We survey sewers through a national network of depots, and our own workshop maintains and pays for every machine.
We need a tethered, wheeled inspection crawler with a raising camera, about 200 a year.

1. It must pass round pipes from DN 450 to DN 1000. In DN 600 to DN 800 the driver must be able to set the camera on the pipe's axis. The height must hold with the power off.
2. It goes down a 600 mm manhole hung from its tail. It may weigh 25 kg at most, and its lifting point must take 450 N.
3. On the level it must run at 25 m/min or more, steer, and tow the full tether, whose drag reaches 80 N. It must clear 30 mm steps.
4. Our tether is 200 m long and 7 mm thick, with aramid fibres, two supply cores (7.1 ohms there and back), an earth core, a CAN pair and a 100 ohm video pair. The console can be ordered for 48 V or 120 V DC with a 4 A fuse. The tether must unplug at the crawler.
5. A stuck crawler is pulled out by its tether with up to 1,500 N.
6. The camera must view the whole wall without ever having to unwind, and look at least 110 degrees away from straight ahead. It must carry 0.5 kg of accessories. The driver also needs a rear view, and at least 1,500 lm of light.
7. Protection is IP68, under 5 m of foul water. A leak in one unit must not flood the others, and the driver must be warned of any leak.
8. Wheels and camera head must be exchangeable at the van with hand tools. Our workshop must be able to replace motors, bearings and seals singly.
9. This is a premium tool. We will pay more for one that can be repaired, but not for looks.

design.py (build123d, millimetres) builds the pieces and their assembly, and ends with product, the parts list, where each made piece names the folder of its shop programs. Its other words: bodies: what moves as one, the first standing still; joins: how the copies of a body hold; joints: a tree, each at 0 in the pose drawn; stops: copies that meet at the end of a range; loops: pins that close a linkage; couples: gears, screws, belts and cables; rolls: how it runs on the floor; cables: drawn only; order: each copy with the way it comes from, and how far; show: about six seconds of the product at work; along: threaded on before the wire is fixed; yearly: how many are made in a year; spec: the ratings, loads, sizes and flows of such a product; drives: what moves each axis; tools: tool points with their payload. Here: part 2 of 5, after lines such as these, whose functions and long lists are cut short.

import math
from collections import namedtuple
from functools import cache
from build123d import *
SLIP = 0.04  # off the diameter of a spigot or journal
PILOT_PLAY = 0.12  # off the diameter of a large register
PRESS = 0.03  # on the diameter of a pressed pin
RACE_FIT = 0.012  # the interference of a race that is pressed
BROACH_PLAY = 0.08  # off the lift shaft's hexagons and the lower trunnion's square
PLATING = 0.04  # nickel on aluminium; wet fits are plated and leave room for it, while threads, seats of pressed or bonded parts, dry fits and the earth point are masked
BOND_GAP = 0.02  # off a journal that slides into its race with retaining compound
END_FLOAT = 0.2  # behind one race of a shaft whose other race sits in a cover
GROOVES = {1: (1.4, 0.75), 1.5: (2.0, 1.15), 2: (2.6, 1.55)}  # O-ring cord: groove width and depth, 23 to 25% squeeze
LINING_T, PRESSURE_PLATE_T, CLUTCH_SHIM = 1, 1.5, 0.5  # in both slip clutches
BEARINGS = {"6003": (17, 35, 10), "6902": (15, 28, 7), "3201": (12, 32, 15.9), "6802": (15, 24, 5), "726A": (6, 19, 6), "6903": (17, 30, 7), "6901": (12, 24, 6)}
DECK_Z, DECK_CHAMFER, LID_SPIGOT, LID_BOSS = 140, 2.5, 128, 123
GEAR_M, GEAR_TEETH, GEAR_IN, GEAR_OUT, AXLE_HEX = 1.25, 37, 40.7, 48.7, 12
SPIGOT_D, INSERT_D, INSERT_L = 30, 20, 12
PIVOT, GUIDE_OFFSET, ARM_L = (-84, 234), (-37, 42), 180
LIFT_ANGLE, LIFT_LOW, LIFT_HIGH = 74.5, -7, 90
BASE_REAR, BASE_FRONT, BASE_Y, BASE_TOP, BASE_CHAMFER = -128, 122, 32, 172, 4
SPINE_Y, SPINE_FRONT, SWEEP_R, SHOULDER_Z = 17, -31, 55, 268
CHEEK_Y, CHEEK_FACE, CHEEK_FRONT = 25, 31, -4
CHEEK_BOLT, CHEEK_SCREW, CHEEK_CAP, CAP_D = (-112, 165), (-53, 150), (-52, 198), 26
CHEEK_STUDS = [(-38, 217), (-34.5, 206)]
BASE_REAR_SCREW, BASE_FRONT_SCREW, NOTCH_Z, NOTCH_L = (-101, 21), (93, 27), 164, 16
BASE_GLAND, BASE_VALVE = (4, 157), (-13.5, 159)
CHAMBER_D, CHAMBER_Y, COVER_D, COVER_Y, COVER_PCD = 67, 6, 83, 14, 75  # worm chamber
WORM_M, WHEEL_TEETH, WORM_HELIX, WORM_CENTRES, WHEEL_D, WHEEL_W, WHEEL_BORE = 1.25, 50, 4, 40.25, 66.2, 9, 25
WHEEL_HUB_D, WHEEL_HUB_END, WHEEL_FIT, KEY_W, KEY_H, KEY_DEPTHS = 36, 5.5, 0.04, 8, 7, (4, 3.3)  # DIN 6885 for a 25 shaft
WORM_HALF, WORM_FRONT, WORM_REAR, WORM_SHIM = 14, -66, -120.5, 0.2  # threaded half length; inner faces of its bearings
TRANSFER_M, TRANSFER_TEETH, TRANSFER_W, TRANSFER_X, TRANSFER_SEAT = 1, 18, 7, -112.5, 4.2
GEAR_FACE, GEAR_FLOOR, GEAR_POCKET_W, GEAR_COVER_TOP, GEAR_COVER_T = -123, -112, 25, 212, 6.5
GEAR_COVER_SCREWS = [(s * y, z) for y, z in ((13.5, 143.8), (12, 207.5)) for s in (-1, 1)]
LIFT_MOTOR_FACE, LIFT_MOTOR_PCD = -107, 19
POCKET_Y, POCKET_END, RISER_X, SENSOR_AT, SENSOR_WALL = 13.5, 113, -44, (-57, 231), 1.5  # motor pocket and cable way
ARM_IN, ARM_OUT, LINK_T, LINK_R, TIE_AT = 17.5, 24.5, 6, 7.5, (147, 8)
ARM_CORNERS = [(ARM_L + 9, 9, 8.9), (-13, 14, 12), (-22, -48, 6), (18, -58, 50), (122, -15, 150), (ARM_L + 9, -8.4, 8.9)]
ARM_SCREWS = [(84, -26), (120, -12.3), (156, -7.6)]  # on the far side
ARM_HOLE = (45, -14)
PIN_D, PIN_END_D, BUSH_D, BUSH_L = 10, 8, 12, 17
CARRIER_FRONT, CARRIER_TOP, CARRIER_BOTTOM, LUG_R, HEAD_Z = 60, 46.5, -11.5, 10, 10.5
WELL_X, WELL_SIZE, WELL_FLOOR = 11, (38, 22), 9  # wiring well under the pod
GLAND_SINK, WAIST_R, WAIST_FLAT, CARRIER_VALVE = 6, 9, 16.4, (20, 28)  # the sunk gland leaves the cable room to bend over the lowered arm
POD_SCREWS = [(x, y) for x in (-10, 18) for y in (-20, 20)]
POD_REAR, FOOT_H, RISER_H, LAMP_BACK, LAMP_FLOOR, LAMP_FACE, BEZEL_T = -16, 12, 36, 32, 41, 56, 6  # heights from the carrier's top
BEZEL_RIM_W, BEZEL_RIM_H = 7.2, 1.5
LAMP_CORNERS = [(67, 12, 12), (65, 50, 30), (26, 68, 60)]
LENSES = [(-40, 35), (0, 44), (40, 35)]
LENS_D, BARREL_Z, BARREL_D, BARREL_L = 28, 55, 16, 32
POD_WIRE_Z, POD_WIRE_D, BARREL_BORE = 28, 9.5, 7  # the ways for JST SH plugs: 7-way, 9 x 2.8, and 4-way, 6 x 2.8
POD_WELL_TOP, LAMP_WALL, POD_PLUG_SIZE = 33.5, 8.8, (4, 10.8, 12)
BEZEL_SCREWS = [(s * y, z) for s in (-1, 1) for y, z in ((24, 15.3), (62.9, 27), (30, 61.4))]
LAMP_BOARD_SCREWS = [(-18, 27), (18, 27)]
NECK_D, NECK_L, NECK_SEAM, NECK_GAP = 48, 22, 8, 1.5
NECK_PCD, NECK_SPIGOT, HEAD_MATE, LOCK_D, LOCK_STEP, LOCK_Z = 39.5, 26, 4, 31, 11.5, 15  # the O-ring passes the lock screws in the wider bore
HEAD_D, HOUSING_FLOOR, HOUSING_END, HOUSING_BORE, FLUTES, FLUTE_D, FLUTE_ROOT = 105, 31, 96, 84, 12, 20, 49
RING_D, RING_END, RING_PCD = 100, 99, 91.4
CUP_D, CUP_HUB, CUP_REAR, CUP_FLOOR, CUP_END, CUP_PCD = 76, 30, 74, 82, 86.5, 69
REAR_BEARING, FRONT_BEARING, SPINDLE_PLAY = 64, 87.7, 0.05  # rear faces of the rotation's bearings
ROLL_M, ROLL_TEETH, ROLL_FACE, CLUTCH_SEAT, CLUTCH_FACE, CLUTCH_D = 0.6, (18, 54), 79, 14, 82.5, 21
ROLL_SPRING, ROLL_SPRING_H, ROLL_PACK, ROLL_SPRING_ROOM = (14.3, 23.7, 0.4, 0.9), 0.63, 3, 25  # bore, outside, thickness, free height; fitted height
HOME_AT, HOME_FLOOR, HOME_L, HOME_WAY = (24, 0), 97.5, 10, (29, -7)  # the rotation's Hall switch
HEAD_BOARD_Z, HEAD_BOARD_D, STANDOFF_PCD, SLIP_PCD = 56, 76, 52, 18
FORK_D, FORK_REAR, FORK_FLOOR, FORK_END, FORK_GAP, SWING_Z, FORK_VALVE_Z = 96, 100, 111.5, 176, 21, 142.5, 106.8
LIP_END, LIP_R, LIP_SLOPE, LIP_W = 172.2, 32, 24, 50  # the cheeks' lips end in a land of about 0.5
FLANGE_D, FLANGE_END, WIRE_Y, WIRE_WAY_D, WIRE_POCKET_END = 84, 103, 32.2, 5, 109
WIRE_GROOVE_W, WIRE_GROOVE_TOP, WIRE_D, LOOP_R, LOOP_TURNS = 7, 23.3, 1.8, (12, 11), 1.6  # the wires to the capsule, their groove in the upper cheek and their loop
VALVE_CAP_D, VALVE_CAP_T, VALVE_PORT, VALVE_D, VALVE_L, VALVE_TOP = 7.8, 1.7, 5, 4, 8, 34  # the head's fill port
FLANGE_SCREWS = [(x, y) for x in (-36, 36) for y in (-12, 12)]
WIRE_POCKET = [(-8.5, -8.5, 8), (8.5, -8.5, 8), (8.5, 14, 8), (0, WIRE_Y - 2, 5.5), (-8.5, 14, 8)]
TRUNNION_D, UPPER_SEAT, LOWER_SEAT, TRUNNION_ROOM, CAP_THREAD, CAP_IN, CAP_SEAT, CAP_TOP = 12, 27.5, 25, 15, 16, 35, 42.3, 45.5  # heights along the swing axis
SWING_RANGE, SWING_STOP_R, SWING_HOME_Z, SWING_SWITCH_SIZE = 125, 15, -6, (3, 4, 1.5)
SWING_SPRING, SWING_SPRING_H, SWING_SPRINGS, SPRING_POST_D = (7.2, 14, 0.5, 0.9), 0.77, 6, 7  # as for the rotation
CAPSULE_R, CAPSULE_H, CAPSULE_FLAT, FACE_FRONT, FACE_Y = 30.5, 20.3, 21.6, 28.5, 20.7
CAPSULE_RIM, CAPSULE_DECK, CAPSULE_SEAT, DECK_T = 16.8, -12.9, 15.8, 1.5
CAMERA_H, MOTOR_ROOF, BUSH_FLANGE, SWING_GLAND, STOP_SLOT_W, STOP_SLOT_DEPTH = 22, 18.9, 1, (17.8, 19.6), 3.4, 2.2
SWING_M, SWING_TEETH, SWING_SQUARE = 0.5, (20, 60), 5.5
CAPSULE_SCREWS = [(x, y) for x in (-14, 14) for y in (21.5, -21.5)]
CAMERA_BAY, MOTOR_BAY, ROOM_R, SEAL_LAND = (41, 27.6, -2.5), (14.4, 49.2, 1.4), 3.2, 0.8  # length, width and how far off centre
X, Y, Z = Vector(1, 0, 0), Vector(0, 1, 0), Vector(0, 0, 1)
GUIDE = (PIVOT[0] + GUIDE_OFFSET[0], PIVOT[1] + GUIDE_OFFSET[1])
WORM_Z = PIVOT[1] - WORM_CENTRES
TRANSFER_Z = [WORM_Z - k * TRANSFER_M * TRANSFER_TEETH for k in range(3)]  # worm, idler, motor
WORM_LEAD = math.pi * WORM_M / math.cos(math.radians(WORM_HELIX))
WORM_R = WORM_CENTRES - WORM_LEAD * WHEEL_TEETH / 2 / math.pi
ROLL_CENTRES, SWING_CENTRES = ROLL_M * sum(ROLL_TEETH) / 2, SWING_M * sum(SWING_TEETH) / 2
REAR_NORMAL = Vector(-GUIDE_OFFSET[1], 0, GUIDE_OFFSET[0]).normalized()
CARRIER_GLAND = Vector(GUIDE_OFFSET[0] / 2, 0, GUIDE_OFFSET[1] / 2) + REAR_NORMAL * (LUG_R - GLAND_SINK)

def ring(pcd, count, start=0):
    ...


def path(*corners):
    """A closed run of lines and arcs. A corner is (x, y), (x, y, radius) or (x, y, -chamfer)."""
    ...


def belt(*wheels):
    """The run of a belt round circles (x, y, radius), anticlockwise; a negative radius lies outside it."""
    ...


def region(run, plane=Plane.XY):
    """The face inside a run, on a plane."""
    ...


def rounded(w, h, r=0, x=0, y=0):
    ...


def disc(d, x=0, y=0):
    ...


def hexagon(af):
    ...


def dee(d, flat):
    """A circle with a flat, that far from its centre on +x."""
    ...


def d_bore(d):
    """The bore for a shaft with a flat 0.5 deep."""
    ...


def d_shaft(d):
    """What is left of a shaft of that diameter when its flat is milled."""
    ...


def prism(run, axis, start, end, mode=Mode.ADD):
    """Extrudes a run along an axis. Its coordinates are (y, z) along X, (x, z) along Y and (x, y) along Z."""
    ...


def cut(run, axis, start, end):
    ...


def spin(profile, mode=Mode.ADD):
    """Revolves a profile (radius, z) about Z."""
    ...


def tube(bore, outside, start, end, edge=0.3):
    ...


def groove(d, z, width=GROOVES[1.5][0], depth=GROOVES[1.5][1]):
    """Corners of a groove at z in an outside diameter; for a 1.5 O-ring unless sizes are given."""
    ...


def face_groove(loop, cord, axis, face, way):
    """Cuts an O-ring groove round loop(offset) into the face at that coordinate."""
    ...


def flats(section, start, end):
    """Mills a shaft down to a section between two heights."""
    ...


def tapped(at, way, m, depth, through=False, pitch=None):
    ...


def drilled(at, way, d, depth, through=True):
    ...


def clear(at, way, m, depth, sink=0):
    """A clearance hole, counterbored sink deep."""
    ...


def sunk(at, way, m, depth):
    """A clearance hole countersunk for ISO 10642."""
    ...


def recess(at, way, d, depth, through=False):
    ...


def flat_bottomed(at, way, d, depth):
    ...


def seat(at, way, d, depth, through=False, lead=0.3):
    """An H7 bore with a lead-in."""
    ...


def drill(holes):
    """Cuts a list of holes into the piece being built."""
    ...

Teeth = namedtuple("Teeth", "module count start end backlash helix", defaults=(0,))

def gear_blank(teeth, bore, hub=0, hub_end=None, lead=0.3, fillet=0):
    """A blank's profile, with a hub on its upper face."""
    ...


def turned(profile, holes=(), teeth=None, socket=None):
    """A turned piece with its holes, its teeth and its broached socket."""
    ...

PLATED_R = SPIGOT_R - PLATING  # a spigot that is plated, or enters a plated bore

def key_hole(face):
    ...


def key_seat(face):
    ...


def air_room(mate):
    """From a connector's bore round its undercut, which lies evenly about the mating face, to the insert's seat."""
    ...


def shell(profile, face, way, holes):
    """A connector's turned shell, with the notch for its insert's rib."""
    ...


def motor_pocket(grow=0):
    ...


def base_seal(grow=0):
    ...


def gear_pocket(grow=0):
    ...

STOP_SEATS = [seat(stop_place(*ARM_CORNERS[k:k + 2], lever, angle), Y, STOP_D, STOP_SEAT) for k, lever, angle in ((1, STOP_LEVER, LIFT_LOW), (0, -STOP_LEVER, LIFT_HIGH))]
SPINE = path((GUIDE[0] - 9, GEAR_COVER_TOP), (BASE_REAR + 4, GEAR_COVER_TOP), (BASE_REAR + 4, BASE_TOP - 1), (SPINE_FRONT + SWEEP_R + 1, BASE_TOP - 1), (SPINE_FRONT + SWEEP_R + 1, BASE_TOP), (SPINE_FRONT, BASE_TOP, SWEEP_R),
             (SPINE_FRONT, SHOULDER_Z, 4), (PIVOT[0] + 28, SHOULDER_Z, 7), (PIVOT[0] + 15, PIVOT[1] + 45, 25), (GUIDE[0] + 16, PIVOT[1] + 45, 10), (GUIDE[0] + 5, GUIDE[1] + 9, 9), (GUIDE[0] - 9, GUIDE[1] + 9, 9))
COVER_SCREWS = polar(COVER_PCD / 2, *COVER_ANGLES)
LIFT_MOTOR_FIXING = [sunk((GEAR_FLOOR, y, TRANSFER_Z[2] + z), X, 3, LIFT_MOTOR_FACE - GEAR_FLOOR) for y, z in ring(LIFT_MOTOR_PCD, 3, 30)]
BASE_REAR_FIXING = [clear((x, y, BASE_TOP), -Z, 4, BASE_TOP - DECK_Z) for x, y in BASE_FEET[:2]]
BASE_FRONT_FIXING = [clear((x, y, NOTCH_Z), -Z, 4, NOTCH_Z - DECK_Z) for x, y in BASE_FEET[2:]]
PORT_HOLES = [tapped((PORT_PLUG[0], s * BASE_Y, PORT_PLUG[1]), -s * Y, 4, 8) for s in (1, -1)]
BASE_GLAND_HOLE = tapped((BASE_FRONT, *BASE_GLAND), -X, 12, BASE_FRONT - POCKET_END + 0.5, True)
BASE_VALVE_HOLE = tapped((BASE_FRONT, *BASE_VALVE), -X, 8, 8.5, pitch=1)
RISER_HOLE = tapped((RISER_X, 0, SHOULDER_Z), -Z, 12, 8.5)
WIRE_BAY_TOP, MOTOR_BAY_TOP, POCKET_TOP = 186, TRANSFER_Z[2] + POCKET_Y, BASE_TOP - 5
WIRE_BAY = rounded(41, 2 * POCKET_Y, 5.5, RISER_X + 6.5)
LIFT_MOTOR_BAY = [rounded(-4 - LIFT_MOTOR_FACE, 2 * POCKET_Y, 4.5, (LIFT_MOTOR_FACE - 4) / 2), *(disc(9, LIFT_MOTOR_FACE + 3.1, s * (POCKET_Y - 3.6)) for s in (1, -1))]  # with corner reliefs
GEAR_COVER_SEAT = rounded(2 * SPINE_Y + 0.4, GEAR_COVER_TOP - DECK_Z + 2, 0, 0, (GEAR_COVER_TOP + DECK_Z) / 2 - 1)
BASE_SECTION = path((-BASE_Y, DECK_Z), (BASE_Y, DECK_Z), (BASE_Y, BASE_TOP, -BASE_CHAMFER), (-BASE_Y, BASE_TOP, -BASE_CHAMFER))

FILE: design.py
SCREW_NOTCHES = [rounded(NOTCH_L, 20, 4.5, BASE_FRONT_SCREW[0], s * (BASE_FRONT_SCREW[1] + 5.5)) for s in (1, -1)]
SENSOR_HOLE = drilled((SENSOR_AT[0] + 3.5, -CHAMBER_Y - 3, WIRE_BAY_TOP), Z, 4, SENSOR_AT[1] - 3 - WIRE_BAY_TOP, False)
BASE_HOLES = [
    # worm chamber, cross shaft and guide pivot
    recess((PIVOT[0], SPINE_Y, PIVOT[1]), -Y, COVER_D + 0.4, SPINE_Y - COVER_Y),
    seat((PIVOT[0], COVER_Y, PIVOT[1]), -Y, CHAMBER_D, COVER_Y + CHAMBER_Y, lead=0.5),
    seat((PIVOT[0], -CHAMBER_Y, PIVOT[1]), -Y, 24 - RACE_FIT, 5 + END_FLOAT),
    recess((PIVOT[0], -CHAMBER_Y - 5 - END_FLOAT, PIVOT[1]), -Y, 20.5, 2 - END_FLOAT, True),
    seat((PIVOT[0], -SPINE_Y, PIVOT[1]), Y, 22, 4),
    recess((SENSOR_AT[0], -CHAMBER_Y, SENSOR_AT[1]), -Y, 12, SPINE_Y - SENSOR_WALL - CHAMBER_Y), *STOP_SEATS,
    seat((GUIDE[0], SPINE_Y, GUIDE[1]), -Y, BUSH_D, 2 * SPINE_Y, True),
    *(tapped((PIVOT[0] + x, COVER_Y, PIVOT[1] + z), -Y, 3, 6) for x, z in COVER_SCREWS),
    # worm, idler and motor
    flat_bottomed((GEAR_FLOOR, 0, WORM_Z), X, 21, WORM_FRONT - 1 - GEAR_FLOOR),
    seat((WORM_FRONT - 1, 0, WORM_Z), X, 19 - RACE_FIT, 7, lead=0.6),
    flat_bottomed((WORM_FRONT + 6, 0, WORM_Z), X, 12, 0.6),
    seat((GEAR_FLOOR, 0, TRANSFER_Z[1]), X, 8, TRANSFER_SEAT, lead=0),
    seat((GEAR_FLOOR, 0, TRANSFER_Z[2]), X, 11, LIFT_MOTOR_FACE - GEAR_FLOOR, True),
    *LIFT_MOTOR_FIXING,
    *(tapped((GEAR_FACE, y, z), X, 3, 6.5) for y, z in GEAR_COVER_SCREWS),
    # cable ways, ports and fixings
    RISER_HOLE, drilled((RISER_X, 0, SHOULDER_Z), -Z, 8, SHOULDER_Z - WIRE_BAY_TOP),
    SENSOR_HOLE, BASE_GLAND_HOLE, BASE_VALVE_HOLE, drilled((BASE_FRONT, *BASE_VALVE), -X, 4, 16, False),
    *PORT_HOLES, *(drilled(hole.at, hole.way, 2.5, BASE_Y - POCKET_Y) for hole in PORT_HOLES),
    *BASE_REAR_FIXING, *BASE_FRONT_FIXING,
    *(tapped((x, s * CHEEK_Y, z), -s * Y, m, depth) for s in (1, -1) for (x, z), m, depth in ((CHEEK_BOLT, 5, 9.5), (CHEEK_SCREW, 4, 8.2))),
]


def make_lift_base(holes=BASE_HOLES):
    with BuildPart() as base:
        prism(BASE_SECTION, "X", BASE_REAR, BASE_FRONT)
        prism(SPINE, "Y", -SPINE_Y, SPINE_Y)
        for s in (1, -1):
            cut(rounded(200, 100, 0, CHEEK_FRONT - 100, BASE_TOP), "Y", s * CHEEK_Y, s * BASE_Y)
        for notch in SCREW_NOTCHES:
            cut(notch, "Z", NOTCH_Z, BASE_TOP)
        cut(GEAR_COVER_SEAT, "X", BASE_REAR - 5, GEAR_FACE)
        cut(gear_pocket(), "X", GEAR_FACE, GEAR_FLOOR)
        cut(gear_pocket(GROOVES[1.5][0]), "X", GEAR_FACE, GEAR_FACE + GROOVES[1.5][1])
        cut(motor_pocket(), "Z", DECK_Z, POCKET_TOP)
        for outline in LIFT_MOTOR_BAY:
            cut(outline, "Z", DECK_Z, MOTOR_BAY_TOP)
        cut(WIRE_BAY, "Z", DECK_Z, WIRE_BAY_TOP)
        face_groove(base_seal, 2, "Z", DECK_Z, 1)
        drill(holes)
    return base.part


COVER_RING = COVER_Y - 2.5
DRUM_SEAT_R = (24 - RACE_FIT) / 2
DRUM_COVER = path((DRUM_SEAT_R, CHAMBER_Y, -0.3), ((CHAMBER_D - SLIP) / 2, CHAMBER_Y, -3), *groove(CHAMBER_D - SLIP, COVER_RING), ((CHAMBER_D - SLIP) / 2, COVER_Y), (COVER_D / 2, COVER_Y), (COVER_D / 2, SPINE_Y, -0.3),
                  (11, SPINE_Y, -0.3), (11, SPINE_Y - 4), (10.25, SPINE_Y - 4), (10.25, CHAMBER_Y + 5), (DRUM_SEAT_R, CHAMBER_Y + 5))
DRUM_FIXING = [sunk((x, y, SPINE_Y), -Z, 3, SPINE_Y - COVER_Y) for x, y in COVER_SCREWS]


def make_drum_cover(holes=DRUM_FIXING):
    return turned(DRUM_COVER, holes)


GEAR_COVER_OUTLINE = rounded(2 * SPINE_Y, GEAR_COVER_TOP - DECK_Z - 1, 2, 0, (GEAR_COVER_TOP + DECK_Z) / 2)
GEAR_COVER_OUT = GEAR_FACE - GEAR_COVER_T
GEAR_COVER_FIXING = [clear((GEAR_COVER_OUT, y, z), X, 3, GEAR_COVER_T) for y, z in GEAR_COVER_SCREWS]
GEAR_COVER_HOLES = [*GEAR_COVER_FIXING, seat((WORM_REAR, 0, WORM_Z), -X, 19 - RACE_FIT, 6 + WORM_SHIM), recess((WORM_REAR - 6 - WORM_SHIM, 0, WORM_Z), -X, 12, 0.4)]


def make_gear_cover(holes=GEAR_COVER_HOLES):
    """It seats metal to metal, and its spigot in the gear pocket centres the worm's rear bearing."""
    with BuildPart() as cover:
        prism(GEAR_COVER_OUTLINE, "X", GEAR_COVER_OUT, GEAR_FACE)
        prism(gear_pocket(-0.03), "X", GEAR_FACE, WORM_REAR)
        chamfer(cover.edges().group_by(Axis.X)[-1], 0.3)
        drill(holes)
    return cover.part


# ================================================================ lift drive
# The key alone carries the lift: its 10 x 3 flank bears 59 MPa at the 22 N m of the stops, and 85 MPa with the crawler lifted by its arm. The press fit keeps play out
KEY_FLOOR, KEYWAY_TOP, WHEEL_COLLAR_D = WHEEL_BORE / 2 - KEY_DEPTHS[0], WHEEL_BORE / 2 + KEY_DEPTHS[1], WHEEL_BORE + 4
WHEEL_SEAT, KEY_SEAT = (-WHEEL_W / 2, WHEEL_HUB_END + 0.2), rounded(KEY_W - PRESS, 4 * CHAMBER_Y)
WORM_TIP, WORM_ROOT, WORM_GROOVE = WORM_R + WORM_M, WORM_R - 1.25 * WORM_M, 0.9
GEAR_SEAT_D, GEAR_SEAT = 8, (WORM_REAR - PIVOT[0], TRANSFER_X - PIVOT[0])
# No anvil reaches behind the worm's bearings, so its journals slide into their inner rings and no force passes the balls.
# Once the shim is chosen they are bonded with medium-strength retaining compound, which lets go when warmed
WORM_JOURNAL_D, WORM_JOURNALS = BEARINGS["726A"][0] - BOND_GAP, ((GEAR_SEAT[0] - 6, GEAR_SEAT[0]), (WORM_FRONT - PIVOT[0], WORM_FRONT + 6 - PIVOT[0]))


def worm_profile(journal_d=WORM_JOURNAL_D):
    r, (rear, front) = journal_d / 2, WORM_JOURNALS
    return path((0, rear[0]), (r, rear[0], 2.7 - r), (r, rear[1]), (GEAR_SEAT_D / 2, GEAR_SEAT[0], -0.3), (GEAR_SEAT_D / 2, GEAR_SEAT[1]), (4.8, GEAR_SEAT[1], -0.2), (4.8, -WORM_HALF, 0.6),
                (WORM_TIP, -WORM_HALF, -2.8), (WORM_TIP, WORM_HALF, -2.8), (4.8, WORM_HALF, 0.6), (4.8, front[0], -0.3), (r, front[0]), (r, front[1], 2.7 - r), (0, front[1]))


def make_worm_shaft():
    top = WORM_GROOVE / 2 + (WORM_TIP + 0.2 - WORM_ROOT) * math.tan(math.radians(20))
    section = region([(WORM_ROOT, -WORM_GROOVE / 2), (WORM_TIP + 0.2, -top), (WORM_TIP + 0.2, top), (WORM_ROOT, WORM_GROOVE / 2)], Plane.XZ)
    turn = Solid.sweep(section, Wire([Edge.make_helix(WORM_LEAD, WORM_LEAD, WORM_R)]), is_frenet=True)
    turns = math.ceil(WORM_HALF / WORM_LEAD)
    with BuildPart() as worm:
        add(Rot(0, 0, 100) * turned(worm_profile()))
        cut(rounded(1, GEAR_SEAT_D, 0, GEAR_SEAT_D / 2), "Z", *GEAR_SEAT)
        for k in range(-turns, turns):
            add(Pos(0, 0, k * WORM_LEAD) * turn, mode=Mode.SUBTRACT)
    return worm.part


TRANSFER_RIM = Teeth(TRANSFER_M, TRANSFER_TEETH, 0, TRANSFER_W, 0.08)
TRANSFER_GEAR = gear_blank(TRANSFER_RIM, GEAR_SEAT_D - 1, 9.8, TRANSFER_X - WORM_REAR, 0)
TRANSFER_IDLER = gear_blank(TRANSFER_RIM, 6, 9.8, TRANSFER_X - WORM_REAR)
LIFT_PINION = gear_blank(TRANSFER_RIM, 5, lead=0)
TRANSFER_PIN = path((0, -TRANSFER_SEAT), ((8 + PRESS) / 2, -TRANSFER_SEAT, -0.3), ((8 + PRESS) / 2, 0), ((6 - SLIP) / 2, 0), ((6 - SLIP) / 2, 8, -0.3), (0, 8))
SHAFT_END, SHAFT_TRACK_D = CHEEK_FACE + 0.2, 15
SHAFT_HOLES = [tapped((0, 0, s * SHAFT_END), -s * Z, 4, 10.2) for s in (1, -1)]


def lift_shaft_profile(stock=0):
    """stock: left on the wheel's seat and on the tracks of bearings and seals, which are ground."""
    r, end_r, seat_r, collar_r, shoulder_r = SHAFT_TRACK_D / 2 + stock, (PIN_D - SLIP) / 2, (WHEEL_BORE + WHEEL_FIT) / 2 + stock, WHEEL_COLLAR_D / 2, KEY_FLOOR - 0.1
    return path((0, -SHAFT_END), (end_r, -SHAFT_END, -0.4), (end_r, -ARM_OUT), (7, -ARM_OUT, -0.3), (7, -ARM_IN), (r, -ARM_IN, -0.3 - stock), (r, -CHAMBER_Y), (shoulder_r, -CHAMBER_Y), (shoulder_r, 0.3 - CHAMBER_Y),
                (collar_r, 0.3 - CHAMBER_Y), (collar_r, WHEEL_SEAT[0]), (seat_r, WHEEL_SEAT[0]), (seat_r, WHEEL_SEAT[1], -0.5 - stock), (shoulder_r, WHEEL_SEAT[1]), (shoulder_r, CHAMBER_Y), (r, CHAMBER_Y),
                (r, ARM_IN, -0.3 - stock), (7, ARM_IN), (7, ARM_OUT, -0.3), (end_r, ARM_OUT), (end_r, SHAFT_END, -0.4), (0, SHAFT_END))


def make_transfer_gear():
    return turned(TRANSFER_GEAR, teeth=TRANSFER_RIM, socket=d_bore(GEAR_SEAT_D))


def make_transfer_idler():
    return turned(TRANSFER_IDLER, teeth=TRANSFER_RIM)


def make_lift_pinion():
    return turned(LIFT_PINION, teeth=TRANSFER_RIM, socket=d_bore(6))


def make_transfer_pin():
    return turned(TRANSFER_PIN)


def make_lift_shaft(holes=SHAFT_HOLES, stock=0):
    with BuildPart() as shaft:
        spin(lift_shaft_profile(stock))
        for s in (1, -1):
            flats(hexagon(AXLE_HEX - BROACH_PLAY), s * ARM_IN, s * ARM_OUT)
        cut(KEY_SEAT, "X", KEY_FLOOR, WHEEL_BORE)
        drill(holes)
    return shaft.part


# ================================================================ cheeks, arm and links
CHEEK_OUTLINE = path((BASE_REAR, DECK_Z + 0.2), (CHEEK_FRONT - 0.1, DECK_Z + 0.2), (CHEEK_FRONT - 0.1, BASE_TOP), (-25, 198, 30), (PIVOT[0] + 50, 226, 25), (PIVOT[0] + 50, 252, 30), (-54, 269, 28), (-114, 268, 7), (BASE_REAR, BASE_TOP + 4, 30))
CHEEK_UPPER = rounded(200, 120, 0, PIVOT[0], BASE_TOP + 60)  # set back from the band that carries on the base's flank


def cheek_fixings(s):
    thick = BASE_Y - CHEEK_Y
    return clear((CHEEK_BOLT[0], s * BASE_Y, CHEEK_BOLT[1]), -s * Y, 5, thick, 3), sunk((CHEEK_SCREW[0], s * BASE_Y, CHEEK_SCREW[1]), -s * Y, 4, thick)


def cheek_holes(s):
    thick = CHEEK_FACE - CHEEK_Y
    return [*cheek_fixings(s), *(seat((x, s * CHEEK_FACE, z), -s * Y, d, thick, True) for (x, z), d in ((PIVOT, BUSH_D), (CHEEK_CAP, CAP_D))),
            *(tapped((x, s * CHEEK_FACE, z), -s * Y, 4, thick, True) for x, z in CHEEK_STUDS)]


def cheek(s, holes):
    with BuildPart() as plate:
        prism(CHEEK_OUTLINE, "Y", s * CHEEK_Y, s * BASE_Y)
        cut(CHEEK_UPPER, "Y", s * CHEEK_FACE, s * BASE_Y)
        drill(holes)
    return plate.part


def make_left_cheek(holes=cheek_holes(1)):
    return cheek(1, holes)


def make_right_cheek(holes=cheek_holes(-1)):
    return cheek(-1, holes)


CHEEK_PLUG = tube(0, CAP_D + 2 * PRESS, CHEEK_Y + 1, CHEEK_FACE, 0.5)


def make_cheek_cap():
    return turned(CHEEK_PLUG)


# The arm lies along its own x from the lower pivot; its belly is -y and the near side +z.
ARM_OUTLINE = path(*ARM_CORNERS)
ARM_WEB = path((75, -70), (164, -70), (164, -2.5, 1), (122, -6, 40), (75, -25, 1))
ARM_PILOT = AXLE_HEX - 0.2
# A north pole meets the Hall sensor at the bottom of the lift's travel and a south pole at the top; the motor's encoder counts from these marks
MAGNET_HOLES = [flat_bottomed((Vector(SENSOR_AT) - Vector(PIVOT)).rotate(Axis.Z, -angle) + Z * ARM_IN, Z, 4.1, 3) for angle in (LIFT_LOW, LIFT_HIGH)]
ARM_HOLES = [seat((ARM_L, 0, ARM_OUT), -Z, PIN_END_D, ARM_OUT - ARM_IN, True), drilled((0, 0, ARM_OUT), -Z, ARM_PILOT, ARM_OUT - ARM_IN), drilled((*ARM_HOLE, ARM_OUT), -Z, 3.5, ARM_OUT - ARM_IN),
             *(tapped((x, y, -ARM_IN), Z, 3, 8) for x, y in ARM_SCREWS), *MAGNET_HOLES]
ARM_FIXING = [sunk((x, y, -ARM_OUT), Z, 3, ARM_OUT - ARM_IN) for x, y in ARM_SCREWS]
ARM_PLATE_HOLES = [seat((ARM_L, 0, -ARM_OUT), Z, PIN_END_D, ARM_OUT - ARM_IN, True), drilled((0, 0, -ARM_OUT), Z, ARM_PILOT, ARM_OUT - ARM_IN), *ARM_FIXING]


def make_arm(holes=ARM_HOLES):
    with BuildPart() as arm:
        prism(ARM_WEB, "Z", -ARM_IN, ARM_IN)
        prism(ARM_OUTLINE, "Z", -ARM_OUT, ARM_OUT, Mode.INTERSECT)
        prism(ARM_OUTLINE, "Z", ARM_IN, ARM_OUT)
        if holes:
            cut(hexagon(AXLE_HEX), "Z", ARM_IN, ARM_OUT)
        drill(holes)
    return arm.part


def make_arm_plate(holes=ARM_PLATE_HOLES):
    with BuildPart() as plate:
        prism(ARM_OUTLINE, "Z", -ARM_OUT, -ARM_IN)
        if holes:
            cut(hexagon(AXLE_HEX), "Z", -ARM_OUT, -ARM_IN)
        drill(holes)
    return plate.part


LINK_PINS = [(0, 0), (ARM_L, 0), TIE_AT]
LINK_HOLES = [seat((x, y, LINK_T), -Z, PIN_END_D, LINK_T, True, lead=0) for x, y in LINK_PINS]
LINK_OUTLINE = belt((0, 0, LINK_R), (ARM_L, 0, LINK_R), (TIE_AT[0] + 17, LINK_R + 8, -8), (*TIE_AT, LINK_R), (TIE_AT[0] - 17, LINK_R + 8, -8))
PIN_END = ARM_IN + LINK_T - 0.2
PIVOT_PIN = path((0, -PIN_END), ((PIN_END_D - SLIP) / 2, -PIN_END, -0.3), ((PIN_END_D - SLIP) / 2, -ARM_IN), ((PIN_D - SLIP) / 2, -ARM_IN, -0.3), ((PIN_D - SLIP) / 2, ARM_IN, -0.3),
                 ((PIN_END_D - SLIP) / 2, ARM_IN), ((PIN_END_D - SLIP) / 2, PIN_END, -0.3), (0, PIN_END))
PIN_HOLES = [tapped((0, 0, s * PIN_END), -s * Z, 4, 8.2) for s in (1, -1)]


def make_guide_link(holes=LINK_HOLES):
    with BuildPart() as link:
        prism(LINK_OUTLINE, "Z", 0, LINK_T)
        drill(holes)
    return link.part


def make_pivot_pin():
    return turned(PIVOT_PIN, PIN_HOLES)


# ================================================================ carrier and lamp pod
def well(grow=0):
    return rounded(WELL_SIZE[0] + 2 * grow, WELL_SIZE[1] + 2 * grow, 5.5 + grow, WELL_X)


def well_seal(grow=0):
    return well(2.6 + grow)


CARRIER_GLAND_HOLE = tapped(CARRIER_GLAND, -REAR_NORMAL, 12, 8.5)
CARRIER_SLANTED = [CARRIER_GLAND_HOLE, drilled(CARRIER_GLAND, -REAR_NORMAL, 8, 24, False)]
CARRIER_VALVE_HOLE = tapped((CARRIER_VALVE[0], ARM_OUT, CARRIER_VALVE[1]), -Y, 8, 8.5, pitch=1)
WAIST = [(centre.X, centre.Z, -WAIST_R) for s in (1, -1) for centre in [CARRIER_GLAND + REAR_NORMAL * WAIST_R + REAR_NORMAL.cross(-Y) * s * WAIST_FLAT / 2]]
CARRIER_HOLES = [
    *(seat((x, SPINE_Y, z), -Y, BUSH_D, 2 * SPINE_Y, True) for x, z in ((0, 0), GUIDE_OFFSET)),
    seat((CARRIER_FRONT, 0, HEAD_Z), -X, NECK_SPIGOT, 11, lead=0.8), flat_bottomed((CARRIER_FRONT - 11, 0, HEAD_Z), -X, 18, 26),
    *(tapped((CARRIER_FRONT, y, HEAD_Z + z), -X, 3, 7) for y, z in ring(NECK_PCD, 4, 45)),
    *(tapped((x, y, CARRIER_TOP), -Z, 3, 6) for x, y in POD_SCREWS),
    *CARRIER_SLANTED, CARRIER_VALVE_HOLE, drilled(CARRIER_VALVE_HOLE.at, -Y, 4, ARM_OUT - WELL_SIZE[1] / 2),
]


def make_carrier(holes=CARRIER_HOLES):
    with BuildPart() as carrier:
        prism(path((CARRIER_FRONT, CARRIER_BOTTOM), (CARRIER_FRONT, CARRIER_TOP), (-20, CARRIER_TOP), (-7, 11.5, 2), (9.5, 11.5, 9), (14, CARRIER_BOTTOM)), "Y", -ARM_OUT, ARM_OUT)
        prism(belt((0, 0, LUG_R), (14, CARRIER_BOTTOM, 0), (30, CARRIER_BOTTOM, 0), (30, CARRIER_TOP, 0), (-20, CARRIER_TOP + 9, -9), (*GUIDE_OFFSET, LUG_R), *WAIST), "Y", -SPINE_Y, SPINE_Y)
        cut(well(), "Z", WELL_FLOOR, CARRIER_TOP)
        face_groove(well_seal, 1.5, "Z", CARRIER_TOP, -1)
        drill(holes)
    return carrier.part


def lamp_outline(grow=0):
    """The lamp's arch, (y, z) above the carrier's top, grown or shrunk all round."""
    corners = LAMP_CORNERS + [(-y, z, r) for y, z, r in LAMP_CORNERS[::-1]]
    moved = []
    for before, corner, after in zip(corners[-1:] + corners, corners, corners[1:] + corners[:1]):
        a, b = ((Vector(q[:2]) - Vector(p[:2])).normalized().cross(Z) for p, q in ((before, corner), (corner, after)))
        moved.append((*tuple(Vector(corner[:2]) + (a + b) * (grow / (1 + a.dot(b))))[:2], corner[2] + grow))
    return path(*moved)


def lamp_seal(grow=0):
    return lamp_outline(grow - 7)


POD_FIXING = [clear((x, y, RISER_H), -Z, 3, RISER_H, 6) for x, y in POD_SCREWS]
LAMP_HOLES = [
    *POD_FIXING,
    *(tapped((LAMP_FACE, y, z), -X, 2.5, 5.5) for y, z in BEZEL_SCREWS),
    *(tapped((LAMP_FLOOR, y, z), -X, 3, 5.4) for y, z in LAMP_BOARD_SCREWS),
    drilled((LAMP_FLOOR, 0, POD_WIRE_Z), -X, POD_WIRE_D, 12), drilled((LAMP_BACK, 0, BARREL_Z), X, BARREL_BORE, LAMP_FLOOR - LAMP_BACK), seat((LAMP_BACK, 0, BARREL_Z), X, 12, 6),
]


def make_lamp_housing(holes=LAMP_HOLES):
    with BuildPart() as pod:
        prism(path((POD_REAR, 0), (LAMP_FACE, 0), (LAMP_FACE, FOOT_H + 1), (LAMP_BACK + 1, FOOT_H + 1), (LAMP_BACK + 1, RISER_H), (POD_REAR, RISER_H, -2)), "Y", -ARM_OUT, ARM_OUT)
        prism(lamp_outline(), "X", LAMP_BACK, LAMP_FACE)
        cut(lamp_outline(-LAMP_WALL), "X", LAMP_FLOOR, LAMP_FACE)
        cut(well(), "Z", 0, POD_WELL_TOP)
        face_groove(lamp_seal, 1.5, "X", LAMP_FACE, -1)
        drill(holes)
    return pod.part


BEZEL_FIELD, BEZEL_FRONT = LAMP_FACE + BEZEL_T, LAMP_FACE + BEZEL_T + BEZEL_RIM_H
BEZEL_FIXING = [clear((BEZEL_FRONT, y, z), -X, 2.5, BEZEL_FRONT - LAMP_FACE, BEZEL_RIM_H + 2.7) for y, z in BEZEL_SCREWS]
BEZEL_HOLES = [*BEZEL_FIXING, *(recess((LAMP_FACE, y, z), X, LENS_D + 0.4, 3) for y, z in LENSES), *(recess((BEZEL_FIELD, y, z), -X, LENS_D - 4, 3, True)._replace(mouth=LENS_D + 0.6) for y, z in LENSES)]

def make_lamp_bezel(holes=BEZEL_HOLES):
    with BuildPart() as bezel:
        prism(lamp_outline(), "X", LAMP_FACE, BEZEL_FRONT)
        chamfer(bezel.edges().group_by(Axis.X)[-1], 0.6)
        cut(lamp_outline(-BEZEL_RIM_W), "X", BEZEL_FIELD, BEZEL_FRONT)
        drill(holes)
    return bezel.part


BARREL_ROOMS = [(13.2, BARREL_L - 2.5), (10.1, 6)]  # bore and floor of the window's seat and the camera's
CAMERA_BARREL = path((BARREL_BORE / 2, -5.8), (5.97, -5.8, -0.3), (5.97, 0), (BARREL_D / 2, 0, -0.3), (BARREL_D / 2, BARREL_L, -0.4),
                     *((d / 2, z) for (d, floor), top in zip(BARREL_ROOMS, (BARREL_L, BARREL_ROOMS[0][1])) for z in (top, floor)), (BARREL_BORE / 2, BARREL_ROOMS[1][1]))


def make_camera_barrel():
    return turned(CAMERA_BARREL)


# ================================================================ head
NECK_RING, HEAD_RING, PLATE_RING = -5, HEAD_MATE + 4, HOUSING_END - 5
NECK_R, LOCK_R = (NECK_SPIGOT - SLIP) / 2, (LOCK_D - SLIP) / 2 - PLATING
HEAD_COLLAR = path((8, -10), (NECK_R, -10, -0.5), *groove(2 * NECK_R, NECK_RING), (NECK_R, 0), (NECK_D / 2, 0, -0.3), *groove(NECK_D, NECK_SEAM, 1.5, 0.6), (NECK_D / 2, NECK_L, -0.6), (LOCK_D / 2, NECK_L, -0.6),
                   (LOCK_D / 2, LOCK_STEP - 0.2), (SPIGOT_D / 2, LOCK_STEP - 1.6), *air_room(HEAD_MATE), (INSERT_D / 2, HEAD_MATE - INSERT_L), (8, HEAD_MATE - INSERT_L))
COLLAR_FIXING = [clear((x, y, NECK_L), -Z, 3, NECK_L, 12) for x, y in ring(NECK_PCD, 4, 45)]
COLLAR_LOCKS = [tapped((0, s * NECK_D / 2, LOCK_Z), -s * Y, 4, (NECK_D - LOCK_D) / 2 + 0.3, True) for s in (1, -1)]


def make_head_collar(holes=(*COLLAR_FIXING, *COLLAR_LOCKS, key_hole(NECK_L))):
    return shell(HEAD_COLLAR, HEAD_MATE, -1, holes)


HOUSING_DISH = HOUSING_FLOOR - 4
HEAD_HOUSING = path((9, HEAD_MATE + 0.2 + INSERT_L), (INSERT_D / 2, HEAD_MATE + 0.2 + INSERT_L), (INSERT_D / 2, HEAD_MATE + 0.2, -0.3), (PLATED_R, HEAD_MATE + 0.2, -0.5), *groove(2 * PLATED_R, HEAD_RING),
                    (PLATED_R, LOCK_STEP), (LOCK_R, LOCK_STEP, -0.3), *groove(2 * LOCK_R, LOCK_Z, 4.4, 1), (LOCK_R, NECK_L), (NECK_D / 2 - 2, NECK_L), (NECK_D / 2 - 2, NECK_L + NECK_GAP), (NECK_D / 2 + 1.7, NECK_L + NECK_GAP),
                    (HEAD_D / 2, 65, 42), (HEAD_D / 2, 86, 40), (RING_D / 2, HOUSING_END),
                    (HOUSING_BORE / 2, HOUSING_END, -0.8), (HOUSING_BORE / 2, 53.3), (27.6, HOUSING_FLOOR), (16.5, HOUSING_FLOOR), (14, HOUSING_DISH), (9, HOUSING_DISH))
HEAD_FLUTES = [disc(FLUTE_D, x, y) for x, y in ring(2 * FLUTE_ROOT + FLUTE_D, FLUTES, 180 / FLUTES)]
RING_SCREWS = ring(RING_PCD, 6)
HOUSING_HOLES = [tapped((x, y, HOUSING_END), -Z, 3, 6) for x, y in RING_SCREWS]


def make_head_housing(holes=(*HOUSING_HOLES, key_seat(NECK_L))):
    with BuildPart() as housing:
        add(shell(HEAD_HOUSING, HEAD_MATE + 0.2, 1, ()))
        for flute in HEAD_FLUTES:
            cut(flute, "Z", NECK_L, HOUSING_END)
        drill(holes)
    return housing.part


# The shoulders of both outer rings lie between the bearings, and a knock from the front goes into the larger one.
PLATE_R_IN, FRONT_SEAT_R, REAR_SEAT_R = (HOUSING_BORE - PILOT_PLAY) / 2, (BEARINGS["6903"][1] - RACE_FIT) / 2, (BEARINGS["6901"][1] - RACE_FIT) / 2
SPINDLE_COLLAR, REAR_SHOULDER, SPINDLE_SEAL = FRONT_BEARING + BEARINGS["6903"][2], REAR_BEARING + BEARINGS["6901"][2], (20, 32, 4)
BEARING_PLATE = path((FRONT_SEAT_R - 1.75, CUP_END), (CUP_D / 2, CUP_END), (CUP_D / 2, CUP_END - 2, -0.3), (PLATE_R_IN, CUP_END - 2, -0.5), *groove(2 * PLATE_R_IN, PLATE_RING), (PLATE_R_IN, HOUSING_END), (RING_D / 2, HOUSING_END),
                     (RING_D / 2, RING_END, -0.5), (SPINDLE_SEAL[1] / 2, RING_END, -0.3), (SPINDLE_SEAL[1] / 2, RING_END - SPINDLE_SEAL[2]), (FRONT_SEAT_R, RING_END - SPINDLE_SEAL[2], -0.3),
                     (FRONT_SEAT_R, FRONT_BEARING), (FRONT_SEAT_R - 1.75, FRONT_BEARING))
CUP_SCREWS, STANDOFFS = ring(CUP_PCD, 3, 30), ring(STANDOFF_PCD, 3, 90)
RING_FIXING = [sunk((x, y, RING_END), -Z, 3, RING_END - HOUSING_END) for x, y in RING_SCREWS]
BEARING_PLATE_HOLES = [*RING_FIXING, *(tapped((x, y, CUP_END), Z, 3, 8.3) for x, y in CUP_SCREWS), recess((*HOME_AT, CUP_END), Z, 12, HOME_FLOOR - CUP_END)]
CUP_BORE, ROLL_PACK_H = 20, ROLL_SPRING_H + (ROLL_PACK - 1) * ROLL_SPRING[2]
ROLL_PLATE_Z = CLUTCH_FACE - LINING_T - PRESSURE_PLATE_T
CLUTCH_STEP = ROLL_PLATE_Z - 2 * ROLL_PACK_H - CLUTCH_SHIM
MOTOR_CUP = path((REAR_SEAT_R, REAR_BEARING, -0.3), (CUP_HUB / 2, REAR_BEARING, -0.5), (CUP_HUB / 2, CUP_REAR), (CUP_D / 2 - SLIP, CUP_REAR, -0.5), (CUP_D / 2 - SLIP, CUP_END, -0.4), (31, CUP_END), (31, CUP_FLOOR),
                 (ROLL_SPRING_ROOM / 2, CUP_FLOOR), (ROLL_SPRING_ROOM / 2, CLUTCH_STEP - 0.5), (CUP_BORE / 2, CLUTCH_STEP - 0.5), (CUP_BORE / 2, REAR_SHOULDER + SPINDLE_PLAY), (REAR_SEAT_R, REAR_SHOULDER + SPINDLE_PLAY))
CUP_FIXING = [clear((x, y, CUP_REAR), Z, 3, CUP_END - CUP_REAR) for x, y in CUP_SCREWS]
ROLL_MOTOR_FIXING = [clear((x, -ROLL_CENTRES, CUP_FLOOR), -Z, 2, CUP_FLOOR - ROLL_FACE, 1.8) for x in (-6, 6)]
CUP_HOLES = [*CUP_FIXING, *ROLL_MOTOR_FIXING, recess((0, -ROLL_CENTRES, REAR_BEARING), Z, 16.4, ROLL_FACE - REAR_BEARING), seat((0, -ROLL_CENTRES, CUP_FLOOR), -Z, 6, CUP_FLOOR - ROLL_FACE, True),
             *(tapped((x, y, CUP_REAR), Z, 3, CUP_FLOOR - CUP_REAR, True) for x, y in STANDOFFS), drilled((*HOME_AT, CUP_REAR), Z, 8, CUP_FLOOR - CUP_REAR)._replace(mouth=9)]


def make_bearing_plate(holes=BEARING_PLATE_HOLES):
    return turned(BEARING_PLATE, holes)


def make_motor_cup(holes=CUP_HOLES):
    return turned(MOTOR_CUP, holes)


SPINDLE_END, SPINDLE_BORE = REAR_BEARING - 5, 7
# Slip clutch: the roll gear lies between two dry linings (friction 0.35), one on the front bearing's inner ring and one on a pressure plate that the spindle's flat drives.
# Two packs of three disc springs press them with 217 N, which closes through sleeve, nut and spindle, not through the balls. The shim behind the springs is chosen
# with a torque gauge, 4% to each 0.05, so that the gear slips at 1.4 N m +-5%: above the drive's 1.2, and below what breaks the gearhead
CLUTCH_R, CLUTCH_FLAT_END = (CLUTCH_SEAT - SLIP) / 2, CLUTCH_FACE - 0.4
ROLL_PLATE = tube(0, CLUTCH_D, 0, PRESSURE_PLATE_T, 0.2)
SPINDLE_HOLES = [*(tapped((x, y, FORK_REAR), Z, 3, FLANGE_END - FORK_REAR, True) for x, y in FLANGE_SCREWS), drilled((*HOME_AT, FORK_REAR), Z, 4.1, FLANGE_END - FORK_REAR)]
SPINDLE_THREAD = (SPINDLE_END, REAR_BEARING + 0.2)  # M12 x 1
NUT_D, NUT_FLATS, NUT_SHOULDER = 17, 15, REAR_BEARING - 1
SPINDLE_NUT = path((6, SPINDLE_END + 0.3), (NUT_D / 2, SPINDLE_END + 0.3, -0.3), (NUT_D / 2, NUT_SHOULDER, -0.3), (7.3, NUT_SHOULDER), (7.3, REAR_BEARING), (6, REAR_BEARING))
CLUTCH_SLEEVE = tube(12.05, 15.8, REAR_SHOULDER, CLUTCH_STEP, 0.2)
ROLL_WHEEL_TEETH = Teeth(ROLL_M, ROLL_TEETH[1], CLUTCH_FACE, CUP_END - 0.5, 0.06)
ROLL_PINION_TEETH = ROLL_WHEEL_TEETH._replace(count=ROLL_TEETH[0])
ROLL_GEAR, ROLL_PINION = gear_blank(ROLL_WHEEL_TEETH, CLUTCH_SEAT, CLUTCH_D, FRONT_BEARING - LINING_T), gear_blank(ROLL_PINION_TEETH, 2, lead=0)


def spindle_profile(stock=0):
    """stock: left on the seal's track, which is ground."""
    track_r, flange_r = SPINDLE_SEAL[0] / 2 + stock, (FLANGE_D - PILOT_PLAY) / 2
    return path((SPINDLE_BORE / 2, SPINDLE_END, -0.3), (6, SPINDLE_END, -0.7), (6, CLUTCH_STEP), (CLUTCH_R, CLUTCH_STEP, -0.2), (CLUTCH_R, FRONT_BEARING + 0.2), (8.5, FRONT_BEARING + 0.2, -0.3), (8.5, SPINDLE_COLLAR),
                (track_r, SPINDLE_COLLAR, -0.4 - stock), (track_r, FORK_REAR), (flange_r, FORK_REAR), (flange_r, FLANGE_END, -0.4), (SPINDLE_BORE / 2, FLANGE_END, -1))


def make_spindle(holes=SPINDLE_HOLES):
    with BuildPart() as spindle:
        spin(spindle_profile())
        flats(d_shaft(CLUTCH_SEAT), CLUTCH_STEP, CLUTCH_FLAT_END)
        drill(holes)
    return spindle.part


def lining(bore, outside):
    with BuildPart() as washer:
        prism(disc(outside), "Z", 0, LINING_T)
        cut(disc(bore), "Z", 0, LINING_T)
    return washer.part


def make_roll_lining():
    return lining(CLUTCH_SEAT + 0.3, CLUTCH_D)


def make_roll_pressure_plate():
    return turned(ROLL_PLATE, socket=d_bore(CLUTCH_SEAT))


def make_clutch_sleeve():
    return turned(CLUTCH_SLEEVE)


def make_spindle_nut():
    with BuildPart() as nut:
        spin(SPINDLE_NUT)
        flats(rounded(NUT_FLATS, 30), SPINDLE_END, NUT_SHOULDER)
    return nut.part


def make_roll_gear():
    return turned(ROLL_GEAR, teeth=ROLL_WHEEL_TEETH)


def make_roll_pinion():
    return turned(ROLL_PINION, teeth=ROLL_PINION_TEETH, socket=d_bore(3))


def wire_pocket(grow=0):
    return belt(*((x, y, r + grow) for x, y, r in WIRE_POCKET))


def fork_seal(grow=0):
    return wire_pocket(2.6 + grow)


FORK = path((0, FLANGE_END), (FLANGE_D / 2, FLANGE_END), (FLANGE_D / 2, FORK_REAR, -0.3), (FORK_D / 2, FORK_REAR, -0.5), (FORK_D / 2 - 2, 153, 38), (17, FORK_END), (0, FORK_END))
LIP_CORNER = LIP_END + LIP_R / math.cos(math.radians(LIP_SLOPE)) - LIP_R
LIP_SIDE = LIP_CORNER - LIP_W / 2 * math.tan(math.radians(LIP_SLOPE))
LIP_TRIM = path((-LIP_W / 2, LIP_SIDE), (0, LIP_CORNER, LIP_R), (LIP_W / 2, LIP_SIDE), (LIP_W / 2, FORK_END), (-LIP_W / 2, FORK_END))
FORK_VALVE_X, CAP_GLAND, TRUNNION_FLANGE, SWING_STOP_SEAT = FORK_D / 2 - 0.5 - VALVE_CAP_T, CAP_SEAT - 2.4, UPPER_SEAT + 1, 34.5
TRUNNION_GROOVE = (15.7, TRUNNION_FLANGE, TRUNNION_FLANGE + 1.1)  # DIN 472, 15 bore
# Fill port: the gas hose's M5 pneumatic fitting screws in over a pressed-in valve; a flush cap with an O-ring then shuts it against dirt and seals it a second time
VALVE_NECK_D, VALVE_NECK_L, VALVE_CAP_L = VALVE_PORT - 1, 1.6, 8
VALVE_GLAND = seat((-FORK_VALVE_X, 0, FORK_VALVE_Z), X, VALVE_NECK_D + 2 * GROOVES[1][1], VALVE_NECK_L)
VALVE_SEAT = seat((-VALVE_TOP - 2, 0, FORK_VALVE_Z), X, VALVE_D, VALVE_L + 2, lead=0)
VALVE_HOLES = [recess((-FORK_D / 2, 0, FORK_VALVE_Z), X, VALVE_CAP_D + 0.2, FORK_D / 2 - FORK_VALVE_X), VALVE_GLAND, tapped(VALVE_GLAND.at + X * VALVE_NECK_L, X, VALVE_PORT, VALVE_CAP_L),
               VALVE_SEAT, drilled(VALVE_SEAT.at, X, 3, VALVE_TOP - 14)]
VALVE_CAP = path((0, -VALVE_CAP_L), (VALVE_PORT / 2, -VALVE_CAP_L, -0.6), (VALVE_PORT / 2, -VALVE_NECK_L), (VALVE_NECK_D / 2, -VALVE_NECK_L), (VALVE_NECK_D / 2, 0), (VALVE_CAP_D / 2, 0),
                 (VALVE_CAP_D / 2, VALVE_CAP_T, -0.3), (0, VALVE_CAP_T))
VALVE_SLOT, VALVE_SLOT_FLOOR = rounded(2 * VALVE_CAP_D, 1.2), 0.8
# The wires lie in this groove while the capsule slides in, with 3 mm of height over its lid; the upper trunnion's O-ring seals above it
WIRE_GROOVE, WIRE_GROOVE_END = disc(WIRE_GROOVE_W, 0, WIRE_GROOVE_TOP - WIRE_GROOVE_W / 2), SWING_Z + 4.5
FORK_FIXING = [clear((x, y, FORK_FLOOR), -Z, 3, FORK_FLOOR - FLANGE_END, 3.5) for x, y in FLANGE_SCREWS]
CAP_HOLES = [tapped((0, s * CAP_GLAND, SWING_Z), -s * Y, CAP_THREAD, CAP_GLAND - CAP_IN + 1.5, pitch=1) for s in (1, -1)]
LOWER_MOUTH = seat((0, -LOWER_SEAT, SWING_Z), Y, TRUNNION_D, LOWER_SEAT - FORK_GAP, True, 0.4)
SWING_STOP_HOLE = tapped((0, -SWING_STOP_SEAT, SWING_Z - SWING_STOP_R), Y, 3, SWING_STOP_SEAT - FORK_GAP, True)
FORK_HOLES = [
    *FORK_FIXING,
    # Each trunnion's O-ring goes down a wider room and over a lead-in into its seat; the wires and the clip lie open under the upper cap.
    *(hole for s, floor in ((1, UPPER_SEAT), (-1, LOWER_SEAT)) for hole in (
        recess((0, s * FORK_D / 2, SWING_Z), -s * Y, CAP_THREAD + 4, FORK_D / 2 - CAP_SEAT),
        seat((0, s * CAP_SEAT, SWING_Z), -s * Y, CAP_THREAD + 1, CAP_SEAT - CAP_GLAND),
        seat((0, s * CAP_GLAND, SWING_Z), -s * Y, TRUNNION_ROOM, CAP_GLAND - floor, lead=0))),
    *CAP_HOLES, seat((0, UPPER_SEAT, SWING_Z), -Y, TRUNNION_D, UPPER_SEAT + LOWER_SEAT, True, 0.5), LOWER_MOUTH,
    drilled((0, WIRE_Y, WIRE_POCKET_END), Z, WIRE_WAY_D, SWING_Z - WIRE_POCKET_END - 6),
    recess((0, -FORK_D / 2, SWING_Z - SWING_STOP_R), Y, 6, FORK_D / 2 - SWING_STOP_SEAT), SWING_STOP_HOLE,
    *VALVE_HOLES,
]


def make_fork(holes=FORK_HOLES):
    with BuildPart() as fork:
        spin(FORK)
        cut(rounded(2 * FORK_D, 2 * FORK_GAP), "Z", FORK_FLOOR, FORK_END)
        cut(LIP_TRIM, "Y", -FORK_D / 2, FORK_D / 2)
        cut(WIRE_GROOVE, "Z", WIRE_GROOVE_END, FORK_END)
        cut(wire_pocket(), "Z", FLANGE_END, WIRE_POCKET_END)
        face_groove(fork_seal, 1.5, "Z", FLANGE_END, 1)
        drill(holes)
        if holes:
            cut(disc(TRUNNION_GROOVE[0], 0, SWING_Z), "Y", *TRUNNION_GROOVE[1:])
    return fork.part


def make_valve_cap():
    with BuildPart() as cap:
        spin(VALVE_CAP)
        cut(VALVE_SLOT, "Z", VALVE_SLOT_FLOOR, VALVE_CAP_T)
    return cap.part


TRUNNION_R, SWING_JOURNAL_R, TRUNNION_BORE, TRUNNION_FLANGE_D = (TRUNNION_D - SLIP) / 2, (8 - SLIP) / 2, 5, TRUNNION_ROOM - 0.2
TRUNNION_RINGS = (UPPER_SEAT - 2.2, LOWER_SEAT - 2.2)
NOSE_R, NOSE_CONE = 3.5, 1  # each trunnion's tip passes the capsule's O-ring (7.4 inside) untouched, and a 26 degree cone then opens it
SWING_HUB, SWING_PLATE_Z = (CAPSULE_SEAT - BUSH_FLANGE - 0.2, -CAPSULE_DECK - DECK_T + 0.2), CAP_IN - LINING_T - PRESSURE_PLATE_T
SPRINGS_FOOT = SWING_PLATE_Z - SWING_SPRINGS * SWING_SPRING_H


def trunnion(cone, o_ring_z, flange, end):
    """The outside of a trunnion, from its cone to the top of its flange."""
    return [(NOSE_R, cone), (SWING_JOURNAL_R, cone + NOSE_CONE), (SWING_JOURNAL_R, FORK_GAP), (TRUNNION_R, FORK_GAP, -0.2), *groove(2 * TRUNNION_R, o_ring_z), (TRUNNION_R, flange),
            (TRUNNION_FLANGE_D / 2, flange), (TRUNNION_FLANGE_D / 2, end, -0.2)]


UPPER_START = CAPSULE_SEAT - BUSH_FLANGE
UPPER_TRUNNION = path((TRUNNION_BORE / 2, UPPER_START, -0.3), *trunnion(UPPER_START, TRUNNION_RINGS[0], UPPER_SEAT, TRUNNION_FLANGE), (TRUNNION_BORE / 2, TRUNNION_FLANGE, -0.3))
# Slip clutch: the lower trunnion carries the swing gear. Six disc springs press its flange on a dry lining (friction 0.35) in the fork, and a pressure plate on its flat on a second one under the cap, with 149 N.
# The shim under the springs is chosen with a torque gauge, 5% to each 0.05, so that it slips at 0.7 N m +-5%: above the drive's 0.6, and below what breaks the gearhead
LOWER_START, LOWER_FLANGE, SPRING_POST_R, SWING_FLAT = SWING_HUB[1] + 0.2, SPRINGS_FOOT - CLUTCH_SHIM, (SPRING_POST_D - SLIP) / 2, (SWING_PLATE_Z - 1, CAP_IN - 0.3)
LOWER_TRUNNION = path((0, LOWER_START), (NOSE_R, LOWER_START, -0.5), *trunnion(SWING_HUB[0], TRUNNION_RINGS[1], LOWER_SEAT + LINING_T, LOWER_FLANGE),
                      (SPRING_POST_R, LOWER_FLANGE), (SPRING_POST_R, SWING_FLAT[1], -0.3), (0, SWING_FLAT[1]))
SWING_PLATE = tube(0, TRUNNION_FLANGE_D, 0, PRESSURE_PLATE_T, 0.2)
PULLER_HOLE = tapped((0, 0, SWING_FLAT[1]), -Z, 3, 5)  # a screw in it turns the square into the gear, or draws the trunnion out
CAP_NECK_R, CAP_RING = (CAP_THREAD + 1) / 2 - GROOVES[1.5][1], CAP_SEAT - 1.1
TRUNNION_CAP = path((0, CAP_IN), (CAP_THREAD / 2, CAP_IN, -0.6), (CAP_THREAD / 2, CAP_SEAT - 2.2), (CAP_NECK_R, CAP_SEAT - 2.2), (CAP_NECK_R, CAP_SEAT), (CAP_THREAD / 2 + 1.9, CAP_SEAT),
                    (CAP_THREAD / 2 + 1.9, CAP_SEAT + 1.6), (4, CAP_TOP, 12), (0, CAP_TOP))
WRENCH_HOLES = [flat_bottomed((x, 0, CAP_TOP), -Z, 2.5, 2.5) for x in (-5, 5)]


def make_upper_trunnion():
    return turned(UPPER_TRUNNION)


def make_lower_trunnion(holes=(PULLER_HOLE,)):
    with BuildPart() as pin:
        spin(LOWER_TRUNNION)
        flats(rounded(SWING_SQUARE - BROACH_PLAY, SWING_SQUARE - BROACH_PLAY), LOWER_START, SWING_HUB[0])
        flats(d_shaft(SPRING_POST_D), *SWING_FLAT)
        drill(holes)
    return pin.part


def make_swing_lining():
    return lining(TRUNNION_D + 0.2, TRUNNION_ROOM - 0.3)


def make_swing_pressure_plate():
    return turned(SWING_PLATE, socket=d_bore(SPRING_POST_D))


def make_trunnion_cap(holes=WRENCH_HOLES):
    return turned(TRUNNION_CAP, holes)


# ================================================================ camera capsule
def capsule_plan():
    return dee(2 * CAPSULE_R, CAPSULE_FLAT)


def camera_bay(grow=0):
    return rounded(CAMERA_BAY[0] + 2 * grow, CAMERA_BAY[1] + 2 * grow, ROOM_R + grow, CAMERA_BAY[2])


def motor_bay(grow=0):
    return rounded(MOTOR_BAY[0] + 2 * grow, MOTOR_BAY[1] + 2 * grow, ROOM_R + grow, 0, MOTOR_BAY[2])


def capsule_seal(grow=0):
    """Round the corners of both bays, and inside the lid's screws."""
    r, wheels, (x, y) = ROOM_R + SEAL_LAND + GROOVES[1.5][0] / 2 + grow, [], max(CAPSULE_SCREWS)
    for i, j in ((1, 1), (-1, 1), (-1, -1), (1, -1)):
        quarter = [(CAMERA_BAY[2] + i * (CAMERA_BAY[0] / 2 - ROOM_R), j * (CAMERA_BAY[1] / 2 - ROOM_R), r), (i * x, j * y, grow - 4.5),
                   (i * (MOTOR_BAY[0] / 2 - ROOM_R), MOTOR_BAY[2] + j * (MOTOR_BAY[1] / 2 - ROOM_R), r)]
        wheels += quarter[::i * j]
    return belt(*wheels)


GEAR_WELL = disc(SWING_M * (SWING_TEETH[1] + 2) + 1.4)
PINION_WELL = rounded(14.4, 26, 3.2, 0, 13)
CAPSULE_ROOMS, FRONT_WALL = [camera_bay(), motor_bay(), GEAR_WELL], CAPSULE_FLAT - CAMERA_BAY[2] - CAMERA_BAY[0] / 2
